**Background**

We build and install lines for solar module plants. After lamination a worker must look over each laminate for cracks and foreign matter, which is hard while it lies flat on the line. We need an inline 90-degree flipper: it takes a flat laminate, stands it upright before one inspector, lays it back and sends it on. We expect to build 50 a year.

**Goals**

- Laminates 1,640 to 2,500 mm long, 950 to 1,400 mm wide, up to 5.5 mm thick and 50 kg. They arrive short edge first, glass down.
- The glass faces the inspector, with light behind the laminate. Nothing covers the glass more than 25 mm in from its edges.
- Two laminates a minute, each upright for at least 6 s.
- Loss of power or air must not drop or release a laminate.

**Constraints**

- Transfer height 950 ±50 mm, to match the neighbouring conveyors.
- Floor space 3,200 mm along the line by 2,400 mm across. Hall services hang at 3,000 mm.
- Mass at most 1,200 kg, for the plants' forklifts.
- Three-phase 380 V, 2 kW; air at 6 bar.
- Fenced at both ends and the rear, open at the front. The line supplies a guard for the front, wired into the machine's stop circuit.
- Power and air can be locked off from outside the fence. Electrical equipment to IEC 60204-1.
- Indoor factory hall, three shifts.
- Our shop cuts, bends, machines, welds, paints and assembles. Regular suppliers cover castings, forgings, mouldings, extrusions, gears, grinding, heat treatment, plating, pneumatics, drives and controls.

---

**What the laminate asks for**

The worst load is a 50 kg laminate, 2,500 x 1,400 mm, held upright. I estimate the moving parts at 200 kg, to be weighed: about 100 kg for the tilting frame and 100 kg for the carriage and its drives. The lift therefore carries 250 kg, or 2.45 kN. The hinge carries 150 kg, or 1.47 kN.

The glass arrives facing down. If the front edge rises, the glass turns toward the front and the lamps above the laminate end up behind it.

**Four choices**

| Question | Chosen | Alternative, and why it loses |
|---|---|---|
| Support | One column behind the line, with an arm | A portal across the line puts a leg in front of the inspector and needs a second lift guide |
| Grip | Grooved jaws on two edges | Suction on the back needs about thirteen 80 mm cups (490 N, friction 0.5, safety 4, 0.6 bar vacuum). They block the light, and a vacuum loss drops the glass |
| Lift | Servo, rack and pinion | An 80 mm air cylinder gives 3.0 kN against 2.45 kN, and can't creep the last millimetres onto the belts |
| Tilt | Air cylinder | A gearmotor at the hinge needs a brake and an encoder, and hangs more mass at the arm's end. Only the two end positions matter |

**Standing up without ballast**

The skids reach forward under the conveyor. Their front feet stand 130 mm in front of the middle of the line, so the loaded frame's centre of gravity stays behind them, by about 20 mm at worst, shortly before the frame stands upright. This avoids a ballasted base within the mass limit.

Even if all 250 kg hung over the line, 943 mm from the rail seats, the moment would be 2.45 x 0.943 = 2.3 kN m. Two uprights of 100 x 100 x 12 tube see about 10 MPa, and the load droops roughly 2 mm. The guide blocks sit 190 mm apart in height, so each takes 2.3 / 0.19 / 2 = 6.1 kN. They are rated at 38.7 kN.

The arm has two 40 x 100 x 6 beams. With the frame upright, its root sees about 1.4 kN m, or 20 MPa.

**Lift**

A 4 N m servo, a 40:1 gearbox and a pinion of 45 mm pitch radius give 4 x 40 / 0.045 = 3.6 kN, about 3.3 kN after losses. The need is 2.45 kN. At 240 mm/s the motor turns at 2,040 rpm. Its spring brake holds 8 x 40 / 0.045 = 7.1 kN.

Travel is 730 mm between buffers. The laminate is viewed 566 mm above set-down. Upright, the lower claw rail then clears the belts by about 100 mm.

**Tilt**

The hinge lies 45 mm behind the middle of the frame, so gravity keeps the frame level with about 66 N m. The cylinder pulls it upright:

| Position | Available at 6 bar | Needed |
|---|---|---|
| Level | 2,720 N x 51 mm = 139 N m | 66 N m |
| Upright | 2,720 N x 138 mm = 375 N m | about 215 N m |

A 63 mm bore would give about 232 N m upright, which leaves almost nothing for friction. The quarter turn uses the full 175 mm stroke, so the cushioned ends are the stops. Two shock absorbers catch the frame as it comes level.

The hinge shaft is 25 mm. With a short laminate off centre, one bearing sees less than 3 kN, 14 mm from its lug: at most 42 N m, or 27 MPa.

**Claws that also square the glass**

One 40 mm cylinder drives a toothed belt. The belt turns two pinions, each between two round racks, so both claw rails move equally and centre the laminate. The grip closes from 1,526 to 917 mm. At 5 bar each rail presses with 628 / (2 x 1.109) = 283 N.

Upright, 490 N of glass asks for 490 x 1.109 = 543 N at the piston rod. A spring-applied lock holds 1,400 N there without air. The jaws have a 6 mm groove with a flared mouth and lips 20 mm deep. Four rubber-tipped stems stop a bowing laminate.

**Belts between the claws**

Three belts run 360 mm apart. The outer beams end 380 mm from the middle, and the jaws on a 950 mm laminate come in to 455 mm, so they can reach below the glass. The gearmotor's 14 N m gives 14 / 0.0573 = 244 N. Sliding 50 kg at a friction of 0.3 takes 147 N.

**Making fifty a year**

At this volume tooling for castings or mouldings isn't worthwhile. Cut stock and catalogue units do the work.

| Pieces | Material | Process, and what it asks |
|---|---|---|
| Base, column | S235 tube | Sawn, drilled, welded; rail seats faced together afterwards |
| Carriage plate | S235 | Laser-cut; seats for blocks and gearbox milled |
| Arm | S235 | Welded; hinge lugs reamed in line afterwards |
| Lift rack and pinion | 42CrMo4 | Teeth cut or hobbed |
| Hinge shaft, spindles, claw pinions | C45 | Turned; pinions hobbed |
| Rack rods, drive shaft | C45 | Turned and ground |
| Frame rails, lane beams | 6063-T6 profile | Sawn, the main rails also drilled; slots save most hole patterns |
| Claw, bush and drive plates | 6061-T6 | Laser-cut; bearing bores milled |
| Jaws, rod and slider guides | Acetal | Sawn, then milled or drilled |
| Cabinet | DC01, 2 mm | Cut, bent, welded |
| Fence | S235 tube | Sawn, mitred, welded to bought mesh |

Rails, blocks, servo, gearboxes, cylinders, bearings, belts, lamps and controls are bought.

**Lines that move**

Motor, encoder and signal cables and the air hose climb the column and reach the carriage through a 43 mm round energy chain with a 100 mm bend radius. A 25 mm conduit takes the frame's lines over the hinge. Pilot check valves sit directly in the tilt cylinder's ports, so a burst hose can't drop the frame.

**Assembly and service**

1. Weld the column, face its seats, and fit rails, rack and carriage.
2. Bolt on the arm. Build the holding frame on a table, lift it in and push the hinge shaft through.
3. Pin the tilt cylinder, then add stand, belts and cabinet.
4. Lay the lines, erect the fence and set the switches.

For work below the frame, an M16 bolt moves from its parking hole to a place under the carriage's striker. The main switch and air shut-off are on the column's back, outside the fence.

**Check against the brief**

The model doesn't yet have three changes that this table asks for: its lit area still stops short of the laminate's long edges, its end slots still lack light curtains, and its fences are still too low, and at the ends too open.

| Target | Verdict |
|---|---|
| Laminate sizes, 50 kg | Met: grip 917 to 1,526 mm, groove 6 mm; lift and tilt forces as above |
| Glass toward inspector, cover up to 25 mm | Met: the jaws cover 20 mm on the inspector's side, and the front posts have no rail or braces between them. At the posts' height of 2,087 mm these would cross the view of the widest laminate, which stands from 1,085 to 2,485 mm |
| Light behind | Missed at the long edges: the lit area is about 2,520 x 740 mm. Its fourteen lamps reach past both short edges, where twelve would stop about 185 mm short, but a band of 330 mm along each long edge of the widest laminate gets only slanting light. The lit area has to reach these edges too before the first machine goes out, with the lamps clear of the claws' travel. To be worked out: how lamps outside the main rails are held and supplied, and what shadows the rack rods throw. To be tested: the four stems throw small shadows |
| Two a minute, 6 s upright | To be tested: belts 8.3, claws 2.6, lift 4.7, tilt 4.5 and viewing 6 s make 26 s before ramps |
| No drop on power or air loss | To be tested: the brake holds 7.1 kN against 2.45 kN, and the rod lock 1,400 N against 543 N. To be worked out: how far the frame sinks on the air that the check valves trap |
| Transfer height | Met: 935 mm |
| Floor space | Met without the light curtains: about 2,910 x 2,110 mm, over the button box and the mains cable. To be checked with them: they must stand far enough out for the machine to stop before a hand gets there, and 290 mm is left along the line |
| Headroom 3,000 mm | Met: about 2,535 mm with the frame upright |
| Mass | Met: under 1,100 kg, which leaves 100 kg for lamps, light curtains and higher fences |
| 380 V, 2 kW, 6 bar | Met: 2.45 kN x 0.24 m/s = 0.59 kW at the lift's rack, 0.2 kW belts, 0.24 kW low-voltage supply, which leaves 0.97 kW for losses and the larger lit area; the tilt forces are worked out at 6 bar |
| Fence, open front | Front met, ends and rear missed: the front is safe only with the line's guard connected, and an arm can still reach in through the 255 mm high laminate slots at the ends. Before release each slot needs a light curtain in the stop circuit, muted only while a laminate passes; it may take floor space. The frame also swings about 125 mm inside the end fences, where ISO 13857 asks for 200 mm behind 40 mm mesh, and for more over a 2,085 mm top. These fences need openings of at most 30 mm. The rear fence is as low and stands only about 310 mm behind the frame, where the standard asks for at least 500 mm, so all three need a height of 2,500 mm. To be worked out: how fast belts, lift and tilt stop, the distance that this sets, and the muting |
| Lock-off outside the fence | Met: lockable main switch and air shut-off, both 750 mm up on the column's back |
| IEC 60204-1 | To be tested |
| Three shifts | Not shown: two a minute make 2,880 cycles a day. The life of belts, bearings, gearbox and cylinders has to be worked out before release |

**Accepted weak spots**

- Every laminate stops with its leading edge at the same place. One shorter than 2,140 mm is held by six jaws instead of eight and backed by two stems instead of four, and the shortest hangs 430 mm off centre.
- The 16 mm rack rods sag by an estimated 4 mm under the widest, heaviest laminate.
- With no rail between them, the front posts are steadied by the end fences alone. A push of 300 N along the line, 1.1 m up, puts about 160 MPa into the upper fence's top rail and moves the post's top by about 40 mm. Frame and laminate pass 100 mm inside the post. The higher fences need this sum again.

design.py (build123d, millimetres) builds the pieces and their assembly, and ends with product, the parts list, where each made piece names the folder of its shop programs. Its other words: bodies: what moves as one, the first standing still; joins: how the copies of a body hold; joints: a tree, each at 0 in the pose drawn; stops: copies that meet at the end of a range; loops: pins that close a linkage; couples: gears, screws, belts and cables; followers: pushed along until they touch; cables: drawn only; order: each copy with the way it comes from, and how far; show: about six seconds of the product at work; yearly: how many are made in a year; spec: the ratings, loads, sizes and flows of such a product; drives: what moves each axis; tools: tool points with their payload; unit: two parts of one bought reducer or screw. Part 1 of 5:

FILE: design.py
"""Inline 90 degree flipper for solar laminates: x along the line, y toward the column, z up."""

import math
from collections import defaultdict

from build123d import *


RIGHT, BACK, UP = Vector(1, 0, 0), Vector(0, 1, 0), Vector(0, 0, 1)
LEFT, FRONT, DOWN = -RIGHT, -BACK, -UP
SIDES = (-1, 1)
ON_FACE = (Align.CENTER, Align.CENTER, Align.MIN)
PITCH = {4: 0.7, 5: 0.8, 6: 1, 8: 1.25, 10: 1.5, 12: 1.75, 16: 2}
CLEAR = {4: 4.5, 5: 5.5, 6: 6.6, 8: 9, 10: 11, 12: 13.5, 16: 17.5}
HUB_KEYWAY, SHAFT_KEYWAY = {5: 2.3, 6: 2.8, 8: 3.3}, {5: 3, 6: 3.5, 8: 4}  # DIN 6885: depths, by the key's width
LEAD_IN, BORE_LEAD = 0.8, 0.5  # chamfers of shaft ends and of bores
SEAT_TIGHT, KEY_PLAY = 0.01, 0.06  # M7 for outer rings, D10 for the keyways of hubs
VENT = 5  # lets the air out of a tube that is welded shut

SKID_TUBE = (100, 80, 12, 14)
UPRIGHT_TUBE = (100, 100, 12, 14)
RUNG_TUBE = (100, 60, 10, 12)
MIDDLE_TUBE = (180, 60, 10, 12)
ARM_TUBE = (40, 100, 6, 7)
POST_TUBE = (40, 40, 4, 5)
DUCT_TUBE = (80, 80, 2, 4)
RETURN_TUBE = (40, 20, 2.5, 4)
GUARD_TUBE = (25, 25, 3, 4)
TIE_TUBE = (40, 25, 3, 4)
BRACE_TUBE = (30, 15, 1.5, 2.5)
# Slotted profiles: cell, slot opening, lip, chamber width, chamber depth, floor depth, core hole, corner void, corner radius
SERIES_40 = (40, 8.2, 4.5, 20, 7, 12.2, 6.8, 6, 3)
SERIES_30 = (30, 6.2, 3, 15, 5.3, 9.2, 5, 4, 2)
CELL, CLAW_CELL = SERIES_40[0], SERIES_30[0]

# Base and column
SKID_X, SKID_TOP, SKID_FRONT = 240, 230, -360
COLUMN_FRONT, COLUMN_BACK, COLUMN_TOP, TOP_PLATE_T = 885, 985, 2090, 6
COLUMN_Y, COLUMN_SIDE = (COLUMN_FRONT + COLUMN_BACK) / 2, SKID_X + UPRIGHT_TUBE[0] / 2
SKID_L, SKID_Y, SKID_Z = COLUMN_BACK - SKID_FRONT, (COLUMN_BACK + SKID_FRONT) / 2, SKID_TOP - SKID_TUBE[1] / 2
SKID_CAP_T, BASE_TIES_Y = 4, (935, 800, -290)
UPRIGHT_L = COLUMN_TOP - TOP_PLATE_T - SKID_TOP
UPRIGHT_Z = SKID_TOP + UPRIGHT_L / 2
RUNG_L, MIDDLE_RUNG_Z = 2 * SKID_X - UPRIGHT_TUBE[0], 1530
RUNG_Z, LOCK_RUNG_Z, TOP_RUNG_Z = (290, 930), 1810, 2020
KNEE_RUN = 400  # a brace takes the arm's moment from each upright into its skid
FEET_Y, FOOT_HEX_TOP, FOOT_STUD = (935, 400, -200), 35, 150  # levelling feet
BACK_PLATE, BACK_PLATE_Z, BACK_SCREWS_Z = (540, 1100, 3), 1495, (1045, 1495, 1945)  # the cover of the lift's cables
SERVICE_PANEL, SERVICE_Z, SERVICE_SCREWS_Z = (540, 698, 5), 594, (345, 845)  # below the cover, and outside the fence: power and air are locked out here
MAIN_SWITCH_AT, MAINS_GLAND_AT, MAIN_SWITCH_CASE = (-120, 750), (-120, 560), (90, 110, 80)  # x and z
CLIP_Z = (475, 990, 1505, 2020)  # where the rear guard is held
AIR_UNIT_AT, AIR_UNIT_HOLES, AIR_PORT, AIR_PORT_D = (70, 750), 176, 50, 45  # its outlet and its lead pass through the panel

# Lift: size 30 profile rails, module 3 rack and pinion
PAD_T, PAD_W, PAD_LOW, PAD_TOP = 12, 50, 995, 2170
RACK_PAD_W, RACK_PAD_X, RAIL_SHOULDER = 110, -215, 3  # the left rail is set against the shoulder, and the right one from it
PAD_FACE, PAD_L, PAD_Z = COLUMN_FRONT - PAD_T, PAD_TOP - PAD_LOW, (PAD_TOP + PAD_LOW) / 2
RAIL_W, RAIL_H, RAIL_WAIST, RAIL_PITCH, RAIL_SINK, RAIL_HOLES = 28, 26, 20.5, 80, 12, 14
RAIL_TOP, RAIL_L = PAD_TOP, 1095
RAIL_Z = RAIL_TOP - RAIL_L / 2
RAIL_SCREWS_Z = [RAIL_Z + RAIL_PITCH * (k - (RAIL_HOLES - 1) / 2) for k in range(RAIL_HOLES)]
BLOCK_H, BLOCK_W, BLOCK_L, BLOCK_HOLES, BLOCK_Z = 42, 90, 98, (72, 52), (1906, 2096)
BUFFER_D, BUFFER_H, BUFFER_STUD = 25, 20, 10
LIFT_BUFFER = (40, 32)  # two below the carriage and one above its striker
BUFFER_BLOCK, BUFFER_REACH, BUFFER_HOLES, BUFFER_SCREW_DROP = (46, 70, 60), 50, 24, 15
STRIKER, STRIKER_X, STRIKER_Z, STRIKER_HOLES = (40, 70, 84), 42, 1910, 40
LOCK_BOLT_PARK_X = 130  # for work under the frame the bolt is moved from here to under the striker
CARRIAGE, CARRIAGE_Z = (580, 370, 20), 2000
BLOCK_SEAT = (96, 1)  # width and depth of the milled strips that the blocks sit on
CARRIAGE_BACK = PAD_FACE - BLOCK_H + BLOCK_SEAT[1]
CARRIAGE_FACE, CARRIAGE_LOW = CARRIAGE_BACK - CARRIAGE[2], CARRIAGE_Z - CARRIAGE[1] / 2
CABLE_HOLE_D, CABLE_HOLE_Z, BLOCK_SINK = 85, 2112, 11
SERVO_X, SERVO_Z, GEARBOX_PILOT, GEARBOX_HOLES, GEARBOX_L, SERVO_L, SERVO_W = -116, 2108, 110, 92, 116, 250, 110
LIFT_MODULE, LIFT_TEETH, LIFT_BACKLASH, LIFT_BORE = 3, 30, 0.2, 25
LIFT_HUB_D, LIFT_HUB_L, LIFT_FACE, LIFT_COLLAR, LIFT_SET_AT = 50, 18, 29, 13, 9
LIFT_RADIUS = LIFT_MODULE * LIFT_TEETH / 2
RACK, RACK_TOP, RACK_L, RACK_HOLE_PITCH, RACK_HOLES, RACK_SINK = 30, 2150, 860, 125, 7, 9
RACK_X, RACK_Z = SERVO_X - LIFT_RADIUS + LIFT_MODULE - RACK / 2, RACK_TOP - RACK_L / 2
RACK_HOLE_OFFSET = 3  # from the middle of the bar, away from the teeth
RACK_SCREWS_Z = [RACK_Z + RACK_HOLE_PITCH * (k - (RACK_HOLES - 1) / 2) for k in range(RACK_HOLES)]
STRIP, STRIP_Y, STRIP_Z, STRIP_HOLES = (130, 25, 6), 915, (1145, 1655), 104
STRIP_SET, SWITCH_LEAD = 4, 3  # a strip slides so far either way to set its switches, which sense the flag's edge so far before their middle
LOOP_X, LOOP_TOP, LOOP_LOW = (-100, 100, 163), 1680, 1350  # the energy chain's moving and fixed strand, and the lines that climb to it
LOOP_SPREAD, RISE_Y = 15, 868  # the lines swing out for their bend into the chain, and leave it in front of the column's top plate
CHAIN_D, CHAIN_Y, CHAIN_MOVING_Z, CHAIN_FIXED_Z = 43, 878.5, 1880, 1560
CHAIN_END, CHAIN_END_HOLES, CHAIN_BORE = (64, 60, 82), 52, 34
CABLE_CLAMP, CABLE_CLAMP_HOLES, CABLE_SEATS = (50, 30, 82), 34, (23, 39, 55, 71)
RUNG_FACE = COLUMN_BACK - RUNG_TUBE[1]
SWITCH, SWITCH_PITCH, SWITCH_HOLES = (28, 17, 17), 56, 16
FLAG, FLAG_BLOCK, FLAG_HOLES, FLAG_Z = (115, 50, 2), (50, 20, 25), 30, 1840

# Arm and tilt
ARM_X, ARM_Z, ARM_TIP = 120, 1930, 75
ARM_SIDE, ARM_TOP = ARM_X + ARM_TUBE[0] / 2, ARM_Z + ARM_TUBE[1] / 2
ARM_FLANGE, ARM_BOLTS_X, ARM_BOLT_PITCH, DOWEL_X, DOWEL_RISE = (360, 205, 15), 162, 55, 60, 75
ARM_ROOT = CARRIAGE_FACE - ARM_FLANGE[2]
ARM_L, ARM_Y = ARM_ROOT - ARM_TIP, (ARM_ROOT + ARM_TIP) / 2
GUSSET = (515, 50, 8)
CROSS_BAR, CROSS_BAR_FACE = (2 * ARM_X - ARM_TUBE[0], 40, 100), 495
TIP_T, TIP_NOTCH = 15, (176, 60)
HINGE_Y, HINGE_Z, HINGE_D, HINGE_L = -25, 1897, 25, 258
LUG_X, LUG_T, LUG_R, LUG_RISE = 90, 15, 32, 48
BEARING_6005, BEARING_6002, BEARING_6302 = (25, 47, 12, 32), (15, 32, 9, 20.4), (15, 42, 13, 23.6)  # bore, outside, width, inner ring
PILLOW, PILLOW_X, PILLOW_HOLES, PILLOW_SEAT, PILLOW_CORNER = (64, 82, 20), 107, 40, 14, 12
PILLOW_THROUGH, PILLOW_RELIEF = 31.6, (41, 2)  # the bore centres the spacer until the shaft is in; the relief clears the inner ring
SPACER_PLAY = 0.6  # takes up what welding and bolting scatter
HINGE_SPACER_L = PILLOW_X + PILLOW[2] - PILLOW_SEAT - LUG_X - LUG_T - SPACER_PLAY
CIRCLIP_25, CIRCLIP_15 = (23.9, 1.3, 1.2), (14.3, 1.1, 1)  # DIN 471: the groove's diameter and width, the ring's thickness
CIRCLIP_X = PILLOW_X + PILLOW[2] - PILLOW_SEAT + BEARING_6005[2]
PIN_Y, PIN_Z, PIN_D, BALL_W = -154, 1953, 20, 25  # the quarter turn takes the whole stroke, so the cylinder's cushioned ends are the stops
CRANK, CRANK_X, CRANK_HOLES = (138, 36, 20), 28, 18
CLEVIS_REACH, CLEVIS_HOLES, CLEVIS_PIN_D = 32, 70, 16
PIVOT_Y = CROSS_BAR_FACE - CLEVIS_REACH
TILT_BORE, TILT_STROKE, TILT_CAP, TILT_BODY, TILT_REAR_CAP, TILT_FRONT_CAP = 80, 175, 94, 287, 33, 38
TILT_LENGTH = math.hypot(PIVOT_Y - PIN_Y, PIN_Z - ARM_Z)  # from pin to pin, with the frame level
ROD_END_L, ROD_NUT_H = 77, 10
TILT_SHOULDER = TILT_LENGTH - ROD_END_L - ROD_NUT_H
SHOCK_ANGLE, SHOCK_ANGLE_L, SHOCK_Y, SHOCK_REACH, SHOCK_BUFFER, SHOCK_SCREWS, SHOCK_SCREW_RISE = (50, 50, 5), 90, 262, 28, 32, 70, 35
VALVES_DROP, VALVES_HOLES = 30, 150
CONDUIT_D, CONDUIT_X, CONDUIT_BORE = 25, 175, 20  # it takes the frame's lines over the hinge, beside the right beam
CONDUIT_Y, HOLDER_Y, HOLDER_Z, HOLDER_DROPS = -20, 170, 1950, (30, 52)  # its ends lie so that it is as long upright as level

# Holding frame
LINE_Y = -70  # middle of the line: of the frame, the module and the belts
FRAME_TOP, MAIN_L, MAIN_Y = 1832, 2540, 390
ROD_Z = FRAME_TOP - CELL
CROSS_L, DRIVE_X, CROSS_X = 2 * MAIN_Y - CELL, 790, 95
CENTRE_PLATE, CENTRE_PLATE_Y, CENTRE_SCREW_PITCH = (450, 830, 15), -65, 100
PLATE_TOP = FRAME_TOP + CENTRE_PLATE[2]
WINDOW, WINDOWS_Y = (150, 130), (-312, 35)
LAMP, LAMP_PITCH, LAMPS, LAMP_GLASS = (26, 900, 20), 192, 14, 740  # the outer lamps reach past the ends of the longest module
LAMPS_X = [LAMP_PITCH * (k - (LAMPS - 1) / 2) for k in range(LAMPS)]
MODULE, MODULE_WINDOW, MODULE_Z = (2500, 1400, 5), (1520, 930), 1658
BRACKET, BRACKET_FOOT, BRACKET_HOLE, BRACKET_REACH, STEM_HOLE = (30, 103, 4), 45, 8, 30, 12.5
HOLD_DOWN_Y, HOLD_DOWN_GAP, EYE_Y, LANE_EYE_X = 170, 3, 145, 1000
JUNCTION_BOX, JUNCTION_AT, JUNCTION_HOLES = (100, 60, 35), (110, 220), 120

# Claw drive: a cylinder pulls a 5M belt, which turns two pinions between round racks
CLAW_MODULE, CLAW_TEETH, CLAW_BACKLASH, CLAW_FACE = 1.5, 40, 0.12, 16
CLAW_RADIUS = CLAW_MODULE * CLAW_TEETH / 2
ROD_D, ROD_L, ROD_THREAD, ROD_TEETH_L = 16, 835, 14, 380
ROD_X = CLAW_RADIUS + ROD_D / 2 - CLAW_MODULE
DRIVE_PLATE, DRIVE_PLATE_HOLES, DRIVE_PLATE_SLOT = (230, 130, 10), 90, (11.5, 7.5)  # each drive slides 2 either way to tension the belt
HOUSING_D, HOUSING_L, HOUSING_PCD, HOUSING_THROUGH = 70, 29, 56, 36
GUIDE, GUIDE_Y, GUIDE_HOLES, ROD_PLAY = (100, 54, 20), 48, 40, 0.2
SPINDLE_L, SPINDLE_HEAD, SPINDLE_KEY, SPINDLE_KEY_AT = 84, (22, 3), (5, 5, 45), 58
SPINDLE_SEAT, SPINDLE_D = 15.012, 14.98  # m5 under the bearings, f7 under pinion and pulley
SPINDLE_END = 4  # below the pulley, for the circlip that carries pulley and pinion
CLAW_HUB, SPINDLE_SPACER = (30, 8), (20, 3)
SYNC_TEETH, SYNC_PITCH, SYNC_W, SYNC_PULLEY_L, SYNC_MIDDLE = 34, 5, 15, 28, 18
SYNC_RADIUS = SYNC_TEETH * SYNC_PITCH / (2 * math.pi)
SYNC_BACK, SYNC_LAND, SYNC_TOOTH = SYNC_RADIUS + 1.17, SYNC_RADIUS - 0.57, 2.06
SYNC_PULLEY_Z = FRAME_TOP - SPINDLE_L
BUSH_PLATE, BUSH_PLATE_HOLES, BUSH_D, BUSH_PCD, BUSH_FLANGE = (70, 64, 10), 52, 28, 38, (48, 6)
BUSH_ROOM = BUSH_D + 4
CLAW_RAIL_L, CLAW_RAIL_Y, CLAW_RAIL_Z = 2330, 720, 1742  # y: its inner face, from the middle of the line
ROD_BLOCK, ROD_BLOCK_HOLES, ROD_FLOOR = (50, 88, 20), 30, 5
ROD_WASHER = (6.4, 30, 1.5)
CLAWS_X, CLAW_PLATE, CLAW_SLOTS = (-940, -310, 310, 940), (100, 112, 5), 38
CLAW_LOW = CLAW_RAIL_Z + CLAW_CELL / 2 - CLAW_PLATE[1]
JAW, JAW_LIP, JAW_HOLES = (100, 35, 42), 20, (70, 28)
JAW_GROOVE, JAW_LEAD, JAW_SHELF = 6, 8, MODULE_Z - CLAW_LOW  # for laminates up to 5.5 thick
PUSH_BORE, PUSH_STROKE, PUSH_CAP, PUSH_BODY, PUSH_END, PUSH_HOLES, PUSH_COLLAR = 40, 275, 54, 380, 33, 38, 35  # ISO 15552
PUSH_X, PUSH_Y, PUSH_Z, PUSH_OUT, PUSH_NOSE = -178, -158, 1794, 57, 83
PUSH_MOUNT, PUSH_MOUNT_HOLES = (80, 66, 12), 64
COUPLER_L, COUPLER_STUD = 65, 35
LOCK_L, LOCK_CARTRIDGE = 55, (32, 57)  # the rod lock holds the claws shut without air
SLIDER_D, SLIDER_L, SLIDER_Y, SLIDER_Z, SLIDER_PLAY = 20, 540, -85, 1808, 0.15  # it takes the moment between piston rod and belt
SLIDER_GUIDE, SLIDER_GUIDE_X, SLIDER_GUIDE_HOLES = (100, 48, 42), -170, (70, 32)
DOG_T, DOG_H, DOG_LOW, DOG_FRONT, DOG_BACK, DOG_SCREW_RISE, DOG_SCREWS = 45, 70, 1755, 76, 30, 27, 30
DOG_Y = LINE_Y - SYNC_BACK
BELT_CLAMP, BELT_CLAMP_STEP, CLAMP_GROOVE, CLAMP_TEETH = (DOG_T, 35, 8), (21, 1.75), (3, 3.9), 9

# Conveyor: three T10 belts
BELT_TOP, LANE_PITCH, PULLEY_X = 935, 360, 1275
LANES_Y = [LINE_Y + k * LANE_PITCH for k in (1, 0, -1)]
LANE_TEETH, LANE_TOOTH_PITCH, BELT_W, PULLEY_W = 36, 10, 30, 36
LANE_RADIUS = LANE_TEETH * LANE_TOOTH_PITCH / (2 * math.pi)
LANE_BACK, LANE_LAND, LANE_TOOTH = LANE_RADIUS + 1, LANE_RADIUS - 1, 2.5
AXLE_Z = BELT_TOP - LANE_BACK
SLIDE_T, LANE_L = 2, 2410
LANE_TOP = AXLE_Z + LANE_LAND - LANE_TOOTH - SLIDE_T
LANE_Z = LANE_TOP - CELL
STAND_TOP, STAND_FRONT, STAND_BACK, LEGS_Y = 795, -458, 330, (-325, 300)
STAND_FOOT, STAND_FOOT_HOLES = (100, 50, 8), 62
LEG_L = STAND_TOP - POST_TUBE[1] - SKID_TOP - STAND_FOOT[2]
LEG_Z = SKID_TOP + STAND_FOOT[2] + LEG_L / 2
STAND_CROSS_L, STAND_CROSS_Y = 2 * SKID_X - POST_TUBE[0], 230
DUCT_X, DUCT_Z, DUCT_BACK = 120, 340, 800
LANE_POST = (130, 40, 10)
END_PLATE, END_PLATE_R, END_PLATE_OUT, END_SCREWS = (215, 135, 8), 55, 60, (95, 135)
RETURN_BOLT_X, RETURN_L = 1160, 2400
EYE_GAP = 18  # from the eyes at the ends of the middle lane up to the glass
STOP_RUN = 5  # the creeping belts run on so far past the stop eye
STOP_EYE_X, END_BOLT_Z = MODULE[0] / 2 - STOP_RUN, STAND_TOP + RETURN_TUBE[1] / 2  # the longest module halts centred, and tilts clear of the fence
SHAFT_D, SHAFT_FRONT, SHAFT_BACK, SHAFT_KEY, SHAFT_ROOM, AXLE_COLLAR = 20, -557, 330, (6, 6, 28), 24, 19
OVAL_HOLES, GEARMOTOR_HOLES, GEARMOTOR_T, GEARMOTOR_KEY_Y = 71, 54, 92, -500

# Cabinet
CABINET, CABINET_BACK, SHEET, BEND_R, LIP = (1350, 267, 495), -345, 2, 2, 28
CABINET_TOP = STAND_TOP - POST_TUBE[1]
CABINET_Y, CABINET_Z, CABINET_FRONT = CABINET_BACK - CABINET[1] / 2, CABINET_TOP - CABINET[2] / 2, CABINET_BACK - CABINET[1]
CABINET_TOP_SCREWS_Y, CABINET_BACK_SCREW_Z, CABINET_CABLE_D = (-385, -435), 340, 70
BACK_GLANDS_X = (-400, -345, -290)  # for the conveyor's motor, sensors and earth wire
DOOR, DOOR_GAP = (CABINET[0] / 2 - 1, CABINET[2], 18), 1
LATCH_X, LATCH_Z, LATCH_CUT, HINGES_Z, BARREL, BARREL_PIN = 68, 560, (20, 70), (355, 650), (10, 50), (5, 37)
BARREL_FLANK, BARREL_Y = 9, CABINET_FRONT + BARREL[0] / 2 + 0.5
BARREL_PLAY = 0.5  # a door hangs between its two eyes, so it can't be lifted off
LOUVRE, LOUVRES, LOUVRE_PITCH, LOUVRE_Z = (160, 10, 5), 17, 17, 516
GROMMET_D, GROMMET_AT = 45, (-428, 316)
LATCH_PLAY, LATCH_SQUARE = 0.6, 8
RIVET_NUT, DUCT_BORE = (11, 17, 7), 62  # hole, length, plain neck
EARTH_STUD, LUG_END, SHELL_EARTH, DOOR_EARTH, COLUMN_EARTH_X, STAND_EARTH_X = (1, 12), 20, (-390, 320), (600, 330), 60, -170
MULLION, MULLION_HOLES = (60, 485, 6), (44, 452)
PANEL, PANEL_Z, PANEL_GAP, PANEL_HOLES = (1180, 330, 4), 560, 15, (1140, 290)
PANEL_FACE = CABINET_BACK - SHEET - PANEL_GAP - PANEL[2]
DIN_L, DIN_X, DIN_Z, DIN_HOLES = 700, -220, (640, 470), (-330, 0, 330)
DRIVES = {"Servo drive": (420, (85, 190, 180)), "Inverter": (290, (72, 142, 150)), "Braking resistor": (540, (60, 200, 30))}
DRIVE_EAR = 10
MODULES = {"Breaker": (54, 85, 70), "Contactor": (45, 80, 85), "Power supply": (85, 125, 125), "Safety relay": (23, 100, 115), "PLC": (150, 90, 85), "Lamp relay": (16, 80, 70), "Terminal row": (440, 50, 45)}
MODULES_AT = [("Breaker", 90, 0), ("Breaker", 30, 0), ("Contactor", -35, 0), ("Contactor", -85, 0), ("Power supply", -175, 0), ("Safety relay", -290, 0), ("PLC", -420, 0), ("Lamp relay", -322, 0), ("Terminal row", -160, 1)]
FAN_AT, FAN_W, FAN_HOLES, FAN_T = (-440, 480), 120, 105, 38  # y and z in the right wall
SIDE_GLANDS_AT, PANEL_HOLE = ((-470, 320), (-545, 320)), 22.3  # for the leads of the switches on the posts
GLAND_HOLE = 20.5

# Fence
POST_X, POST_Y, POST_LOW, POST_TOP, CAP_T = 1390, 990, 110, 2087, 3
POST_W, POST_L = POST_TUBE[0], POST_TOP - POST_LOW
POST_BOLTS_Z = (125, 145)
FOOT_PLATE, FOOT_PLATE_OUT, FOOT_CUT, ANCHOR_D, ANCHOR_INSET = (100, 100, 6), 60, 50, 11, 16
FOOT_ANGLE, FOOT_SLOT, FOOT_SLOT_Z = (43, 160, 3), (115, 9), 97
GUARD, GUARD_GAP, GUARD_LOW, GUARD_TOP = GUARD_TUBE[0], 15, 175, 2085
SLOT_LOW, SLOT_TOP = 890, 1145  # the opening for the module
GUARD_X, GUARD_Y = POST_X + (POST_W - GUARD) / 2, POST_Y + (POST_W - GUARD) / 2
END_GUARD_L, REAR_GUARD_L = 2 * (POST_Y - POST_W / 2 - GUARD_GAP), 2 * (POST_X - POST_W / 2 - GUARD_GAP)
UPPER_H, LOWER_H, REAR_H = GUARD_TOP - SLOT_TOP, SLOT_LOW - GUARD_LOW, GUARD_TOP - GUARD_LOW
UPPER_Z, LOWER_Z, REAR_Z = SLOT_TOP + UPPER_H / 2, GUARD_LOW + LOWER_H / 2, GUARD_LOW + REAR_H / 2
UPPER_TABS, LOWER_TABS = (-410, 0, 410), (-290, 290)
WING_IN = COLUMN_SIDE + GUARD_GAP
WING_L = REAR_GUARD_L / 2 - WING_IN
MESH_PITCH, MESH_WIRE = 40, 3.5
TAB, TAB_HOLE = (42, 30, 10), GUARD_GAP + GUARD / 2
BUTTONS, STOP_Z, BUTTON_PITCH = (1, 5), 1400, 45  # on the front posts: a stop at the left; stop, reset, start, pass and reject at the right
BUTTON_BOX, BUTTON_FACE, BUTTON_END, BUTTON_EAR = (45, 60), 25, 35, 18
BUTTON_WALL, BUTTON_BLOCK, BUTTON_LEAD = 4, (18, 54), -23  # the contact blocks behind the buttons, and where their leads lie
CLIP, CLIP_L = (40, 40, 4), 30
TIE_Y, TIE_END_T, TIE_HOLES = -718, 10, 18
SADDLE_L, SADDLE_T, SADDLE_DROP, SADDLE_PLAY = 60, 3, 25, 0.4  # the screw draws the cheeks onto the rail
BRACE_Z, REAR_BRACE_Y = GUARD_TOP - GUARD / 2, 330
SADDLE_FACE_X = GUARD_X - GUARD / 2 - SADDLE_PLAY - SADDLE_T
REAR_BRACE_RUN = GUARD_Y - GUARD / 2 - SADDLE_PLAY - SADDLE_T - REAR_BRACE_Y

# Standard parts
CAP_HEAD, HEX_KEY = {4: 7, 5: 8.5, 6: 10, 8: 13, 10: 16, 12: 18, 16: 24}, {4: 3, 5: 4, 6: 5, 8: 6, 10: 8, 12: 10, 16: 14}
BUTTON_HEAD = {6: (10.5, 3.3), 8: (14, 4.4)}
NUT, THIN_NUT = {6: (10, 5.2), 8: (13, 6.8), 12: (18, 10.8), 16: (24, 14.8)}, {12: (18, 6), 20: (30, 10)}
WASHER, WASHER_T = {6: (6.4, 12), 8: (8.4, 16)}, 1.6
SLOT_NUT = {8: (22, 8, 13.5, 6.4, 4, 7.8), 6: (17, 6, 10.6, 5, 3.2, 5.9)}  # length, thread from its end, width, depth, side, rib
DOWEL, BLOCK_DOWEL = (10, 35), (8, 24)

# Bought units
FLANGE_W, FLANGE_T, GEARBOX_D, ADAPTER_L, GEAR_RATIO = 115, 14, 105, 30, 40
COLLAR_D, OUTPUT_IN, INPUT_D, LIFT_KEY = 35, 40, 34, (8, 7, 40)
SERVO_FLANGE_T, SERVO_CORNER, SERVO_PILOT, SERVO_SHAFT, ROTOR, ENCODER = 12, 29, (95, 3), (19, 35), (56, 120), (80, 35)
INPUT_SET_AT, SERVO_KEY, SERVO_KEY_AT = 20, (6, 6, 25), 19  # from the motor's flange
CYLINDER_EYE, CLEVIS_T, CLEVIS_W, TILT_ROD, TILT_NOSE, TILT_THREAD = (32, 15), 15, 60, 25, (45, 25), 40
TILT_FRONT = CLEVIS_REACH + TILT_BODY
TILT_PORTS, PORT_THREAD = (CLEVIS_REACH + TILT_REAR_CAP / 2, TILT_FRONT - TILT_FRONT_CAP / 2), (16.662, 1.337, 9)  # G3/8: diameter, pitch, length
CHECK_VALVE, CHECK_BANJO = (22, 42), (24, 28)  # the banjo's height over the port, and its reach
PUSH_ROD, PUSH_THREAD, PUSH_BOSS = 16, 24, 21
ABSORBER_L, ABSORBER_CAP, ABSORBER_STROKE, ABSORBER_SPARE = 113, (16, 10), 20, 1  # with the frame level it is 1 short of its bottom
ABSORBER_PISTON, ABSORBER_PISTON_AT, ABSORBER_ROD = (14, 8), 40, 6
CONDUIT_GLAND, HOLDER_L = (32, 26), 30
VALVES, EAR_T = (130, 60, 70), 3
STEM_L, STEM_TIP, EYE_L = 109, (20, 10), 55
OVAL_T, OVAL_BOSS, OVAL_RING = 8, (50, 19), (28, 27)
GEARMOTOR_W, GEARMOTOR_BOSS, SLEEVE_D, MOTOR, GEARMOTOR_CAP = 100, 10, 32, (205, 90, 82), (56, 10)
SLIDE_W, SLIDE_LIP, PULLEY_SET_AT, SLEEVE_SET_AT = 37, 3, 95, 96.5
PULLEY_FLANGE = (115, 2)  # it ends below the belt's back, clear of the glass
IDLER_THROUGH = 28  # between its bearings
LATCH_BEZEL, LATCH_DEPTH, LATCH_SPINDLE, TONGUE = (24, 78, 4), 14, 12, (48, 20, 3)
DIN = (35, 7.5, 27, 1)  # EN 60715: width, height, web, sheet
PLUG_DEPTH = 13

SET_DOWN = MODULE_Z - BELT_TOP  # the module lies on the belts, and the claws open and shut
LIFT_DOWN, LIFT_UP = SET_DOWN + 2, 5  # the buffers are touched
BUFFER_Z, TOP_BUFFER_Z = CARRIAGE_LOW - LIFT_DOWN - LIFT_BUFFER[1], STRIKER_Z + STRIKER[1] / 2 + LIFT_UP + LIFT_BUFFER[1]
LIMITS_Z = (FLAG_Z - FLAG[1] / 2 - SET_DOWN - 1 - SWITCH_LEAD, FLAG_Z + FLAG[1] / 2 + 2 + SWITCH_LEAD)
LIMIT_STRIPS_Z = [z - s * SWITCH_PITCH / 2 for s, z in zip(SIDES, LIMITS_Z)]


# ---------------------------------------------------------------- features and sections


def grid(dx, dy, z=0, about=(0, 0)):
    """The four corners of a hole pattern."""
    return [(about[0] + i * dx / 2, about[1] + j * dy / 2, z) for i in SIDES for j in SIDES]


def mouths(points, inward):
    return [Plane(p, z_dir=-inward) for p in points]


def holes(d, points, inward=DOWN, depth=None):
    with Locations(*mouths(points, inward)):
        Hole(d / 2, depth)


def fitted_holes(d, points, inward=DOWN, depth=None):
    """Reamed or bored, with a lead-in at the mouth."""
    with Locations(*mouths(points, inward)):
        CounterSinkHole(d / 2, d / 2 + BORE_LEAD, depth, counter_sink_angle=90)


def blind_threads(d, points, inward, depth):
    """Tapped to the depth, and drilled three pitches deeper."""
    holes(d, points, inward, depth)
    holes(round(d - PITCH[d], 1), points, inward, depth + 3 * PITCH[d])


def countersinks(d, points):
    """For ISO 10642 heads."""
    with Locations(*points):
        CounterSinkHole(CLEAR[d] / 2, 1.12 * d + 0.1, counter_sink_angle=90)


def box_section(w, h, wall, r):
    with BuildSketch(Plane.YZ) as section:
        RectangleRounded(w, h, r)
        RectangleRounded(w - 2 * wall, h - 2 * wall, r - wall, mode=Mode.SUBTRACT)
    return section.sketch


def angle_section(w, h, wall):
    with BuildSketch(Plane.YZ) as section:
        Polygon((0, 0), (w, 0), (w, wall), (wall, wall), (wall, h), (0, h), align=None)
    return section.sketch


def slotted_section(series, cells=1):
    cell, opening, lip, chamber, shoulder, floor, core, void, corner = series
    half, foot = cell / 2, chamber / 2 - (floor - shoulder)
    side = [(0, opening / 2), (-lip, opening / 2), (-lip, chamber / 2), (-shoulder, chamber / 2), (-floor, foot)]
    middles = [cell * (k - (cells - 1) / 2) for k in range(cells)]
    with BuildSketch(Plane.YZ) as section:
        RectangleRounded(cell, cells * cell, corner)
        slots = [Location((s * half, v), 90 - 90 * s) for v in middles for s in SIDES] + [Location((0, s * cells * half), 90 * s) for s in SIDES]
        with Locations(*slots):
            Polygon(*side, *[(u, -v) for u, v in side[::-1]], align=None, mode=Mode.SUBTRACT)
        with Locations(*[(0, v) for v in middles]):
            Circle(core / 2, mode=Mode.SUBTRACT)
        with GridLocations(cell - void - cell / 10, cells * cell - void - cell / 10, 2, 2):
            RectangleRounded(void, void, 1, mode=Mode.SUBTRACT)
        if cells > 1:
            RectangleRounded(cell - 5, cell - chamber - 4, 2, mode=Mode.SUBTRACT)
    return section.sketch


def channel_section(plane, w, h, t, r):
    """A bent U, open toward +v: w wide outside, with its back on v = 0."""
    with BuildSketch(plane) as section:
        with Locations((0, h)):
            RectangleRounded(w, 2 * h, r + t)
            RectangleRounded(w - 2 * t, 2 * h - 2 * t, r, mode=Mode.SUBTRACT)
            Rectangle(w, h, align=(Align.CENTER, Align.MIN), mode=Mode.SUBTRACT)
    return section.sketch


def bent_angle_section(plane, u, v, t, r):
    """A bent L with its outer corner at the origin."""
    with BuildSketch(plane) as section:
        with Locations((u, v)):
            RectangleRounded(2 * u, 2 * v, r + t)
            RectangleRounded(2 * u - 2 * t, 2 * v - 2 * t, r, mode=Mode.SUBTRACT)
        Rectangle(u, v, align=Align.MIN, mode=Mode.INTERSECT)
    return section.sketch


def mitre(x, angle):
    """Saws off the end of a bar at x; the cut moves along the bar by tan(angle) for each mm of y."""
    a = math.radians(angle)
    split(bisect_by=Plane((x, 0, 0), z_dir=(math.cos(a), -math.sin(a), 0)), keep=Keep.BOTTOM if x > 0 else Keep.TOP)


def gear_outline(module, teeth, backlash):
    """Involute teeth of 20 degrees, one of them on +x."""
    pitch, pressure = module * teeth / 2, math.radians(20)
    base, root, tip = pitch * math.cos(pressure), pitch - 1.25 * module, pitch + module
    half = (math.pi * module / 2 - backlash) / (2 * pitch) + math.tan(pressure) - pressure

    def flank(r, turn, side):
        roll = math.acos(min(base / r, 1))
        a = turn + side * (half - math.tan(roll) + roll)
        return r * math.cos(a), r * math.sin(a)

    foot, edges = max(base, root), []
    for k in range(teeth):
        turn, following = 2 * math.pi * k / teeth, 2 * math.pi * (k + 1) / teeth
        for side in SIDES:
            edges.append(Edge.make_three_point_arc(flank(foot, turn, side), flank(pitch, turn, side), flank(tip, turn, side)))
            if root < foot:
                edges.append(Edge.make_line(flank(root, turn, side), flank(foot, turn, side)))
        edges += [Edge.make_line(flank(tip, turn, -1), flank(tip, turn, 1)), Edge.make_line(flank(root, turn, 1), flank(root, following, -1))]
    return Face(Wire(edges))


def rack_gaps(module, pitch_y, middles):
    """The gaps of a rack along x whose teeth point to +y."""
    slope, half = math.tan(math.radians(20)), math.pi * module / 4
    gap = [(side * (half + rise * slope), pitch_y + rise) for side, rise in ((-1, 1.2 * module), (-1, -1.25 * module), (1, -1.25 * module), (1, 1.2 * module))]
    comb = [(x + u, y) for x in middles for u, y in gap]
    return Face(Wire.make_polygon([*comb, (comb[-1][0], pitch_y + 2 * module), (comb[0][0], pitch_y + 2 * module)]))


def hub_keyway(bore, key):
    """DIN 6885, on +x."""
    Box(bore / 2 + HUB_KEYWAY[key[0]], key[0] + KEY_PLAY, 400, align=(Align.MIN, Align.CENTER, Align.CENTER), mode=Mode.SUBTRACT)


def shaft_keyways(d, key, middles):
    """DIN 6885, on the +x side of a shaft along z."""
    depth = SHAFT_KEYWAY[key[0]]
    with BuildSketch(Plane.YZ.offset(d / 2 - depth)) as slots:
        with Locations(*[(0, z) for z in middles]):
            SlotOverall(key[2], key[0], rotation=90)
    extrude(slots.sketch, amount=depth, mode=Mode.SUBTRACT)


def key_floor(d, key):
    """From the shaft's axis to the floor of its keyway."""
    return d / 2 - SHAFT_KEYWAY[key[0]]


def ring(bore, d, length):
    with BuildPart() as part:
        Cylinder(d / 2, length, align=ON_FACE)
        Hole(bore / 2)
    return part.part


def plain_tube(section, length):
    """Closed at both ends once it is welded in, so it has a vent."""
    with BuildPart() as part:
        extrude(box_section(*section), amount=length / 2, both=True)
        holes(VENT, [(0, 0, -section[1] / 2)], UP, section[2] + 1)
    return part.part


def plain_plate(w, h, t, r):
    with BuildPart() as part:
        with BuildSketch():
            RectangleRounded(w, h, r)
        extrude(amount=t)
    return part.part


# ---------------------------------------------------------------- base and column


def make_skid():
    half, wall = SKID_TUBE[1] / 2, SKID_TUBE[2]
    with BuildPart() as part:
        extrude(box_section(*SKID_TUBE), amount=SKID_L / 2, both=True)
        holes(16, [(y - SKID_Y, 0, -half) for y in FEET_Y], UP, wall + 1)
        holes(8, [(y - SKID_Y, s * STAND_FOOT_HOLES / 2, half) for y in LEGS_Y for s in SIDES], DOWN, wall + 1)
    return part.part


def make_skid_cap():
    return plain_plate(SKID_TUBE[0] - 8, SKID_TUBE[1] - 8, SKID_CAP_T, 10)


def make_base_tie():
    return plain_tube(SKID_TUBE, RUNG_L)


def upright(side, outer_holes):
    """x is up and z to the front; outer_holes: height and y of the M6 holes in its outer wall."""
    half, wall = UPRIGHT_TUBE[0] / 2, UPRIGHT_TUBE[2]
    outer_holes = outer_holes + [(z, COLUMN_BACK - TAB_HOLE) for z in CLIP_Z]
    with BuildPart() as part:
        extrude(box_section(*UPRIGHT_TUBE), amount=UPRIGHT_L / 2, both=True)
        holes(8, [(z - UPRIGHT_Z, 0, -half) for z in SERVICE_SCREWS_Z + BACK_SCREWS_Z], UP, wall + 1)
        holes(6, [(z - UPRIGHT_Z, -side * half, COLUMN_Y - y) for z, y in outer_holes], side * BACK, wall + 1)
    return part.part


def make_left_upright():
    return upright(-1, [(z + s * STRIP_HOLES / 2, STRIP_Y) for z in STRIP_Z for s in SIDES])


def make_right_upright():
    return upright(1, [(z + s * STRIP_HOLES / 2, STRIP_Y) for z in LIMIT_STRIPS_Z for s in SIDES])


def rung(tube, d, threads):
    """y is up and z to the front; threads: x and y of the holes that are tapped from the front"""
    with BuildPart() as part:
        add(plain_tube(tube, RUNG_L))
        holes(d, [(x, y, tube[1] / 2) for x, y in threads], DOWN, tube[2] + 1)
    return part.part


def make_column_rung():
    return rung(RUNG_TUBE, 6, [(LOOP_X[2] + s * CABLE_CLAMP_HOLES / 2, 0) for s in SIDES])


def make_middle_rung():
    return rung(MIDDLE_TUBE, 6, [(x + s * span / 2, CHAIN_FIXED_Z - MIDDLE_RUNG_Z) for x, span in zip(LOOP_X[1:], (CHAIN_END_HOLES, CABLE_CLAMP_HOLES)) for s in SIDES])


def make_lock_rung():
    bolts = [(x, 0) for x in (STRIKER_X, LOCK_BOLT_PARK_X)]
    with BuildPart() as part:
        add(rung(RUNG_TUBE, 16, bolts))
        holes(CLEAR[16], [(x, y, -RUNG_TUBE[1] / 2) for x, y in bolts], UP, RUNG_TUBE[2] + 1)
    return part.part


def make_top_rung():
    return rung(RUNG_TUBE, 8, [(STRIKER_X + s * BUFFER_HOLES / 2, TOP_BUFFER_Z + BUFFER_SCREW_DROP - TOP_RUNG_Z) for s in SIDES])


def make_knee_brace():
    with BuildPart() as part:
        add(brace(KNEE_RUN, RUNG_TUBE))
        holes(VENT, [(0, 0, -RUNG_TUBE[1] / 2)], UP, RUNG_TUBE[2] + 1)
    return part.part


def make_column_top():
    return plain_plate(2 * COLUMN_SIDE, UPRIGHT_TUBE[1], TOP_PLATE_T, UPRIGHT_TUBE[3])


def make_back_plate():
    with BuildPart() as part:
        add(plain_plate(*BACK_PLATE, 10))
        holes(CLEAR[8], [(s * SKID_X, z - BACK_PLATE_Z, 0) for s in SIDES for z in BACK_SCREWS_Z])
        holes(CLEAR[16], [(-x, LOCK_RUNG_Z - BACK_PLATE_Z, 0) for x in (STRIKER_X, LOCK_BOLT_PARK_X)])
    return part.part


def make_service_panel():
    """Seen from behind the machine."""
    switch, gland, air = [Vector(-x, z - SERVICE_Z) for x, z in (MAIN_SWITCH_AT, MAINS_GLAND_AT, AIR_UNIT_AT)]
    with BuildPart() as part:
        add(plain_plate(*SERVICE_PANEL, 10))
        holes(CLEAR[8], [(s * SKID_X, z - SERVICE_Z, 0) for s in SIDES for z in SERVICE_SCREWS_Z])
        holes(PANEL_HOLE, [switch])
        holes(GLAND_HOLE, [gland])
        holes(AIR_PORT_D, [air + LEFT * AIR_PORT])
        holes(6, [air + s * RIGHT * AIR_UNIT_HOLES / 2 for s in SIDES])
    return part.part


def pad(width, rail_y):
    """x is up; it carries a rail and its buffer. Drill and tap run on into the upright, where no hole is drawn."""
    with BuildPart() as part:
        Box(PAD_L, width, PAD_T)
        holes(8, [(z - PAD_Z, rail_y, 0) for z in RAIL_SCREWS_Z])
        holes(8, [(BUFFER_Z - BUFFER_SCREW_DROP - PAD_Z, rail_y + s * BUFFER_HOLES / 2, 0) for s in SIDES])
    return part.part


def make_rail_pad():
    return pad(PAD_W, 0)


def make_rack_pad():
    rail_y = RACK_PAD_X + SKID_X
    with BuildPart() as part:
        add(pad(RACK_PAD_W, rail_y))
        with Locations((PAD_L / 2, RACK_PAD_W / 2, PAD_T / 2)):
            Box(RAIL_L, (RACK_PAD_W - RAIL_W) / 2 - rail_y, RAIL_SHOULDER, align=(Align.MAX, Align.MAX, Align.MIN))
        holes(8, [(z - PAD_Z, RACK_PAD_X - RACK_X + RACK_HOLE_OFFSET, 0) for z in RACK_SCREWS_Z])
    return part.part


# ---------------------------------------------------------------- lift


def make_striker():
    """It stands on the carriage's back, and y is up."""
    with BuildPart() as part:
        Box(*STRIKER, align=ON_FACE)
        blind_threads(10, [(0, s * STRIKER_HOLES / 2, 0) for s in SIDES], UP, 23)
    return part.part


def make_buffer_block():
    """From the middle of its upper edge on the pad."""
    with BuildPart() as part:
        Box(*BUFFER_BLOCK, align=(Align.CENTER, Align.MIN, Align.MAX))
        blind_threads(8, [(0, BUFFER_REACH, 0)], DOWN, BUFFER_STUD + 2)
        holes(CLEAR[8], [(s * BUFFER_HOLES / 2, 0, -BUFFER_SCREW_DROP) for s in SIDES], BACK)
    return part.part


def lift_rack_gaps():
    """x points down; a gap lies at the height of the pinion."""
    pitch = math.pi * LIFT_MODULE
    middles = [RACK_Z - SERVO_Z + k * pitch for k in range(-10, 100)]
    return [x for x in middles if abs(x) < RACK_L / 2 + pitch / 4]


def make_lift_rack():
    with BuildPart() as part:
        Box(RACK_L, RACK, RACK)
        extrude(rack_gaps(LIFT_MODULE, RACK / 2 - LIFT_MODULE, lift_rack_gaps()), amount=RACK, both=True, mode=Mode.SUBTRACT)
        with Locations(*[(z - RACK_Z, -RACK_HOLE_OFFSET, RACK / 2) for z in RACK_SCREWS_Z]):
            CounterBoreHole(CLEAR[8] / 2, 7, RACK_SINK)
    return part.part


def make_lift_pinion():
    with BuildPart() as part:
        extrude(Pos(0, 0, LIFT_HUB_L) * gear_outline(LIFT_MODULE, LIFT_TEETH, LIFT_BACKLASH), amount=LIFT_FACE, dir=UP)
        Cylinder(LIFT_HUB_D / 2, LIFT_HUB_L, align=ON_FACE)
        fitted_holes(LIFT_BORE, [(0, 0, 0)], UP)
        hub_keyway(LIFT_BORE, LIFT_KEY)
        holes(6, [(LIFT_HUB_D / 2, 0, LIFT_SET_AT)], LEFT, LIFT_HUB_D / 4)  # set screw over the key
    return part.part


def block_screws():
    """In the face of the carriage plate."""
    return [p for s in SIDES for z in BLOCK_Z for p in grid(*BLOCK_HOLES, CARRIAGE[2], (s * SKID_X, z - CARRIAGE_Z))]


def striker_screws():
    """In the face of the carriage plate."""
    return [(STRIKER_X, STRIKER_Z - CARRIAGE_Z + s * STRIKER_HOLES / 2, CARRIAGE[2]) for s in SIDES]


def arm_bolts():
    """About the middle of the arm's flange."""
    return [(s * ARM_BOLTS_X, ARM_BOLT_PITCH * (k - 1.5), 0) for s in SIDES for k in range(4)]


def make_carriage_plate():
    servo, arm = (SERVO_X, SERVO_Z - CARRIAGE_Z), ARM_Z - CARRIAGE_Z
    with BuildPart() as part:
        with BuildSketch():
            RectangleRounded(*CARRIAGE[:2], 5)
        extrude(amount=CARRIAGE[2])
        with GridLocations(CARRIAGE[0] - BLOCK_SEAT[0], 0, 2, 1):
            Box(BLOCK_SEAT[0], CARRIAGE[1], BLOCK_SEAT[1], align=ON_FACE, mode=Mode.SUBTRACT)
        holes(CABLE_HOLE_D, [(0, CABLE_HOLE_Z - CARRIAGE_Z, 0)])
        fitted_holes(GEARBOX_PILOT, [(*servo, CARRIAGE[2])])  # H7, for the pilot of a size 115 gearbox
        holes(8, grid(GEARBOX_HOLES, GEARBOX_HOLES, 0, servo))
        with Locations(*block_screws(), *striker_screws()):
            CounterBoreHole(CLEAR[10] / 2, 9, BLOCK_SINK)
        holes(12, [(x, arm + y, 0) for x, y, _ in arm_bolts()])
        fitted_holes(DOWEL[0], [(s * DOWEL_X, arm + DOWEL_RISE, CARRIAGE[2]) for s in SIDES])
        for side in SIDES:
            blind_threads(6, [(side * CARRIAGE[0] / 2, FLAG_Z - CARRIAGE_Z + s * FLAG_HOLES / 2, CARRIAGE[2] / 2) for s in SIDES], side * LEFT, 10)
        blind_threads(6, [(LOOP_X[0] + s * CHAIN_END_HOLES / 2, CHAIN_MOVING_Z - CARRIAGE_Z, 0) for s in SIDES], UP, 10)  # for the energy chain
    return part.part


def make_switch_strip():
    with BuildPart() as part:
        with BuildSketch():
            Rectangle(*STRIP[:2])
            with GridLocations(STRIP_HOLES, 0, 2, 1):
                SlotCenterToCenter(2 * STRIP_SET, CLEAR[6], mode=Mode.SUBTRACT)
        extrude(amount=STRIP[2] / 2, both=True)
        holes(4, [((i * SWITCH_PITCH + j * SWITCH_HOLES) / 2, 0, 0) for i in SIDES for j in SIDES])
    return part.part


def make_flag_block():
    with BuildPart() as part:
        Box(*FLAG_BLOCK)
        holes(CLEAR[6], [(s * FLAG_HOLES / 2, 0, 0) for s in SIDES])
    return part.part


def make_flag():
    with BuildPart() as part:
        with BuildSketch():
            with Locations(((FLAG_BLOCK[1] - FLAG[0]) / 2, 0)):
                RectangleRounded(*FLAG[:2], 3)
        extrude(amount=FLAG[2])
        holes(CLEAR[6], [(0, s * FLAG_HOLES / 2, 0) for s in SIDES])
    return part.part


# ---------------------------------------------------------------- arm and hinge


def make_arm_flange():
    with BuildPart() as part:
        with BuildSketch():
            RectangleRounded(*ARM_FLANGE[:2], 5)
        extrude(amount=ARM_FLANGE[2])
        holes(CLEAR[12], arm_bolts())
        fitted_holes(DOWEL[0], [(s * DOWEL_X, DOWEL_RISE, 0) for s in SIDES], UP)
        holes(6, [(s * VALVES_HOLES / 2, -VALVES_DROP, 0) for s in SIDES])
    return part.part


def make_arm_beam():
    rise = PLATE_TOP + BUFFER_H + SHOCK_SCREW_RISE - ARM_Z
    with BuildPart() as part:
        extrude(box_section(*ARM_TUBE), amount=ARM_L / 2, both=True)
        holes(6, [(SHOCK_Y - ARM_Y + s * SHOCK_SCREWS / 2, 0, rise) for s in SIDES], BACK)  # both walls
    return part.part


def make_right_arm_beam():
    with BuildPart() as part:
        add(make_arm_beam())
        holes(6, [(HOLDER_Y - ARM_Y, -ARM_TUBE[0] / 2, HOLDER_Z - drop - ARM_Z) for drop in HOLDER_DROPS], BACK, ARM_TUBE[2] + 1)  # for the conduit's holder
    return part.part


def make_arm_gusset():
    length, rise, t = GUSSET
    with BuildPart() as part:
        with BuildSketch():
            Polygon((0, 0), (length, 0), (length, 4), (0, rise), align=None)
        extrude(amount=t)
    return part.part


def make_arm_cross_bar():
    with BuildPart() as part:
        Box(*CROSS_BAR)
        holes(CLEAR[10], [(x, 0, z) for x, z, _ in grid(CLEVIS_HOLES, CLEVIS_HOLES)], BACK)
    return part.part


def make_arm_tip():
    with BuildPart() as part:
        with BuildSketch():
            RectangleRounded(2 * ARM_SIDE, ARM_TUBE[1], 3)
            with Locations((0, ARM_TUBE[1] / 2)):
                RectangleRounded(TIP_NOTCH[0], 2 * TIP_NOTCH[1], 8, mode=Mode.SUBTRACT)
        extrude(amount=TIP_T)
    return part.part


def make_hinge_lug():
    root, low = ARM_TIP - TIP_T - HINGE_Y, ARM_Z - ARM_TUBE[1] / 2 + 5 - HINGE_Z
    with BuildPart() as part:
        with BuildSketch() as outline:
            Polygon((root, low), (root, LUG_RISE), (-LUG_R, LUG_R - 4), (-LUG_R, -LUG_R - 6), align=None)
            fillet(outline.vertices().group_by(Axis.X)[0], 22)
        extrude(amount=LUG_T)
        fitted_holes(HINGE_D, [(0, 0, LUG_T)])
        holes(8, [(-LUG_R, 0, LUG_T / 2)], RIGHT, LUG_R)  # set screw
    return part.part

def make_hinge_shaft():
    groove_d, groove_w, _ = CIRCLIP_25
    with BuildPart() as part:
        Cylinder(HINGE_D / 2 - 0.01, HINGE_L)
        chamfer(part.edges().filter_by(GeomType.CIRCLE), LEAD_IN)
        with Locations(*[(0, 0, s * (CIRCLIP_X + groove_w / 2)) for s in SIDES]):
            Cylinder(HINGE_D / 2, groove_w, mode=Mode.SUBTRACT)
            Cylinder(groove_d / 2, groove_w)
    return part.part


def make_hinge_spacer():
    return ring(HINGE_D + 0.2, 31, HINGE_SPACER_L)


def make_bearing_block():
    w, h, t = PILLOW
    drop = HINGE_Z - PLATE_TOP
    with BuildPart() as part:
        with BuildSketch() as outline:
            with Locations((0, h / 2 - drop)):
                Rectangle(w, h)
            chamfer(outline.vertices().group_by(Axis.Y)[-1], PILLOW_CORNER)
        extrude(amount=t)
        Hole(PILLOW_THROUGH / 2)
        holes(PILLOW_RELIEF[0], [(0, 0, t)], DOWN, PILLOW_SEAT + PILLOW_RELIEF[1])
        fitted_holes(BEARING_6005[1] - SEAT_TIGHT, [(0, 0, t)], DOWN, PILLOW_SEAT)  # for a 6005 bearing
        blind_threads(10, [(s * PILLOW_HOLES / 2, -drop, t / 2) for s in SIDES], BACK, 18)
        holes(BLOCK_DOWEL[0], [(0, -drop, t / 2)], BACK, BLOCK_DOWEL[1] - CENTRE_PLATE[2] + 4)
    return part.part


def make_crank_post():
    """x is up."""
    half = CRANK[0] / 2
    pin = PIN_Z - PLATE_TOP - half
    with BuildPart() as part:
        Box(*CRANK)
        fitted_holes(PIN_D, [(pin, 0, CRANK[2] / 2)])
        holes(8, [(half, 0, 0)], LEFT, half - pin)  # set screw
        blind_threads(8, [(-half, s * CRANK_HOLES / 2, 0) for s in SIDES], RIGHT, 18)
    return part.part


def make_crank_pin():
    with BuildPart() as part:
        Cylinder(PIN_D / 2 - 0.01, 2 * CRANK_X + CRANK[2])
        chamfer(part.edges().filter_by(GeomType.CIRCLE), LEAD_IN)
    return part.part


def make_crank_spacer():
    return ring(PIN_D + 0.2, 24, CRANK_X - CRANK[2] / 2 - BALL_W / 2 - SPACER_PLAY)


def make_absorber_bracket():
    with BuildPart() as part:
        extrude(angle_section(*SHOCK_ANGLE), amount=SHOCK_ANGLE_L / 2, both=True)
        holes(20, [(0, SHOCK_REACH, 0)])  # M20 x 1.5
        holes(6, [(s * SHOCK_BUFFER, SHOCK_REACH, 0) for s in SIDES])
        holes(CLEAR[6], [(s * SHOCK_SCREWS / 2, 0, SHOCK_SCREW_RISE) for s in SIDES], BACK)
    return part.part


# ---------------------------------------------------------------- holding frame


def centre_screws():
    return [(CENTRE_SCREW_PITCH * k, LINE_Y + s * MAIN_Y) for s in SIDES for k in range(-2, 3)]


def pillow_screws():
    return [(i * (PILLOW_X + PILLOW[2] / 2), HINGE_Y + j * PILLOW_HOLES / 2) for i in SIDES for j in SIDES]


def pillow_dowels():
    return [(s * (PILLOW_X + PILLOW[2] / 2), HINGE_Y) for s in SIDES]


def crank_screws():
    return [(i * CRANK_X, PIN_Y + j * CRANK_HOLES / 2) for i in SIDES for j in SIDES]


def push_mount_screws():
    return [(x, PUSH_Y + s * PUSH_MOUNT_HOLES / 2) for x in (PUSH_X - PUSH_MOUNT[2] / 2, PUSH_X + PUSH_BODY + PUSH_MOUNT[2] / 2) for s in SIDES]


def slider_screws():
    return [(x, y) for x, y, _ in grid(*SLIDER_GUIDE_HOLES, 0, (SLIDER_GUIDE_X, SLIDER_Y))]


def junction_screws():
    return [(JUNCTION_AT[0] + s * JUNCTION_HOLES / 2, JUNCTION_AT[1]) for s in SIDES]


def make_centre_plate():
    w, h, t = CENTRE_PLATE

    def on_top(points):
        return [(x, y - CENTRE_PLATE_Y, t) for x, y in points]

    with BuildPart() as part:
        with BuildSketch():
            RectangleRounded(w, h, 4)
            with Locations(*[(0, y - CENTRE_PLATE_Y) for y in WINDOWS_Y]):
                RectangleRounded(*WINDOW, 8, mode=Mode.SUBTRACT)
        extrude(amount=t)
        countersinks(8, on_top(centre_screws()))
        countersinks(6, on_top(push_mount_screws() + slider_screws()))
        holes(CLEAR[10], on_top(pillow_screws()))
        holes(BLOCK_DOWEL[0], on_top(pillow_dowels()))
        holes(CONDUIT_D, on_top([(CONDUIT_X, CONDUIT_Y)]))  # M25 x 1.5
        holes(CLEAR[8], on_top(crank_screws()))
        holes(6, on_top(junction_screws()))
        blind_threads(6, [(-w / 2, LINE_Y - CENTRE_PLATE_Y + s * EYE_Y, t - BRACKET_HOLE) for s in SIDES], RIGHT, 12)
    return part.part


def make_main_rail():
    """As the rear one lies; the front one is turned end for end."""
    with BuildPart() as part:
        extrude(slotted_section(SERIES_40, 2), amount=MAIN_L / 2, both=True)
        holes(BUSH_ROOM, [(s * DRIVE_X + ROD_X, 0, 0) for s in SIDES], BACK)
        holes(CLEAR[8], [(i * DRIVE_X + j * CROSS_X, 0, CELL / 2) for i in SIDES for j in SIDES], BACK)
    return part.part


def make_cross_member():
    with BuildPart() as part:
        extrude(slotted_section(SERIES_40), amount=CROSS_L / 2, both=True)
        for s in SIDES:
            holes(8, [(s * CROSS_L / 2, 0, 0)], s * LEFT, 24)  # the core hole is tapped
    return part.part


def make_claw_rail():
    with BuildPart() as part:
        extrude(slotted_section(SERIES_30), amount=CLAW_RAIL_L / 2, both=True)
    return part.part


def housing_screws(z):
    return [(HOUSING_PCD / 2 * math.cos(k * math.pi / 2), HOUSING_PCD / 2 * math.sin(k * math.pi / 2), z) for k in range(4)]


def make_drive_plate():
    w, h, t = DRIVE_PLATE
    with BuildPart() as part:
        with BuildSketch() as outline:
            Rectangle(w, h)
            chamfer(outline.vertices(), 6)
            with GridLocations(2 * CROSS_X, DRIVE_PLATE_HOLES, 2, 2):
                SlotOverall(*DRIVE_PLATE_SLOT, mode=Mode.SUBTRACT)
        extrude(amount=t)
        Hole(SPINDLE_HEAD[0] / 2 + 2)
        countersinks(6, grid(GUIDE_HOLES, 2 * GUIDE_Y, t) + housing_screws(t))
    return part.part


def make_spindle_housing():
    with BuildPart() as part:
        Cylinder(HOUSING_D / 2, HOUSING_L, align=ON_FACE)
        Hole(HOUSING_THROUGH / 2)
        holes(BEARING_6302[1] - SEAT_TIGHT, [(0, 0, 0), (0, 0, HOUSING_L)], DOWN, BEARING_6302[2])  # for two 6302 bearings
        chamfer(part.edges().filter_by(GeomType.CIRCLE).filter_by(lambda e: abs(e.center().Z - HOUSING_L / 2) > HOUSING_L / 2 - 1), BORE_LEAD)
        blind_threads(6, housing_screws(HOUSING_L), DOWN, 13)
    return part.part


def make_spindle():
    """Its head rests on the upper bearing at z = 0."""
    groove_d, groove_w, _ = CIRCLIP_15
    with BuildPart() as part:
        round_bar(SPINDLE_HEAD[0], 0, SPINDLE_HEAD[1])
        round_bar(SPINDLE_SEAT, -HOUSING_L, 0)
        round_bar(SPINDLE_D, -SPINDLE_L - SPINDLE_END, -HOUSING_L)
        chamfer(part.edges().sort_by(Axis.Z)[0], LEAD_IN)
        round_bar(SPINDLE_SEAT, -SPINDLE_L - groove_w, -SPINDLE_L, Mode.SUBTRACT)
        round_bar(groove_d, -SPINDLE_L - groove_w, -SPINDLE_L)
        shaft_keyways(BEARING_6302[0], SPINDLE_KEY, [-SPINDLE_KEY_AT])
    return part.part


def make_spindle_spacer():
    return ring(BEARING_6302[0] + 0.2, *SPINDLE_SPACER)
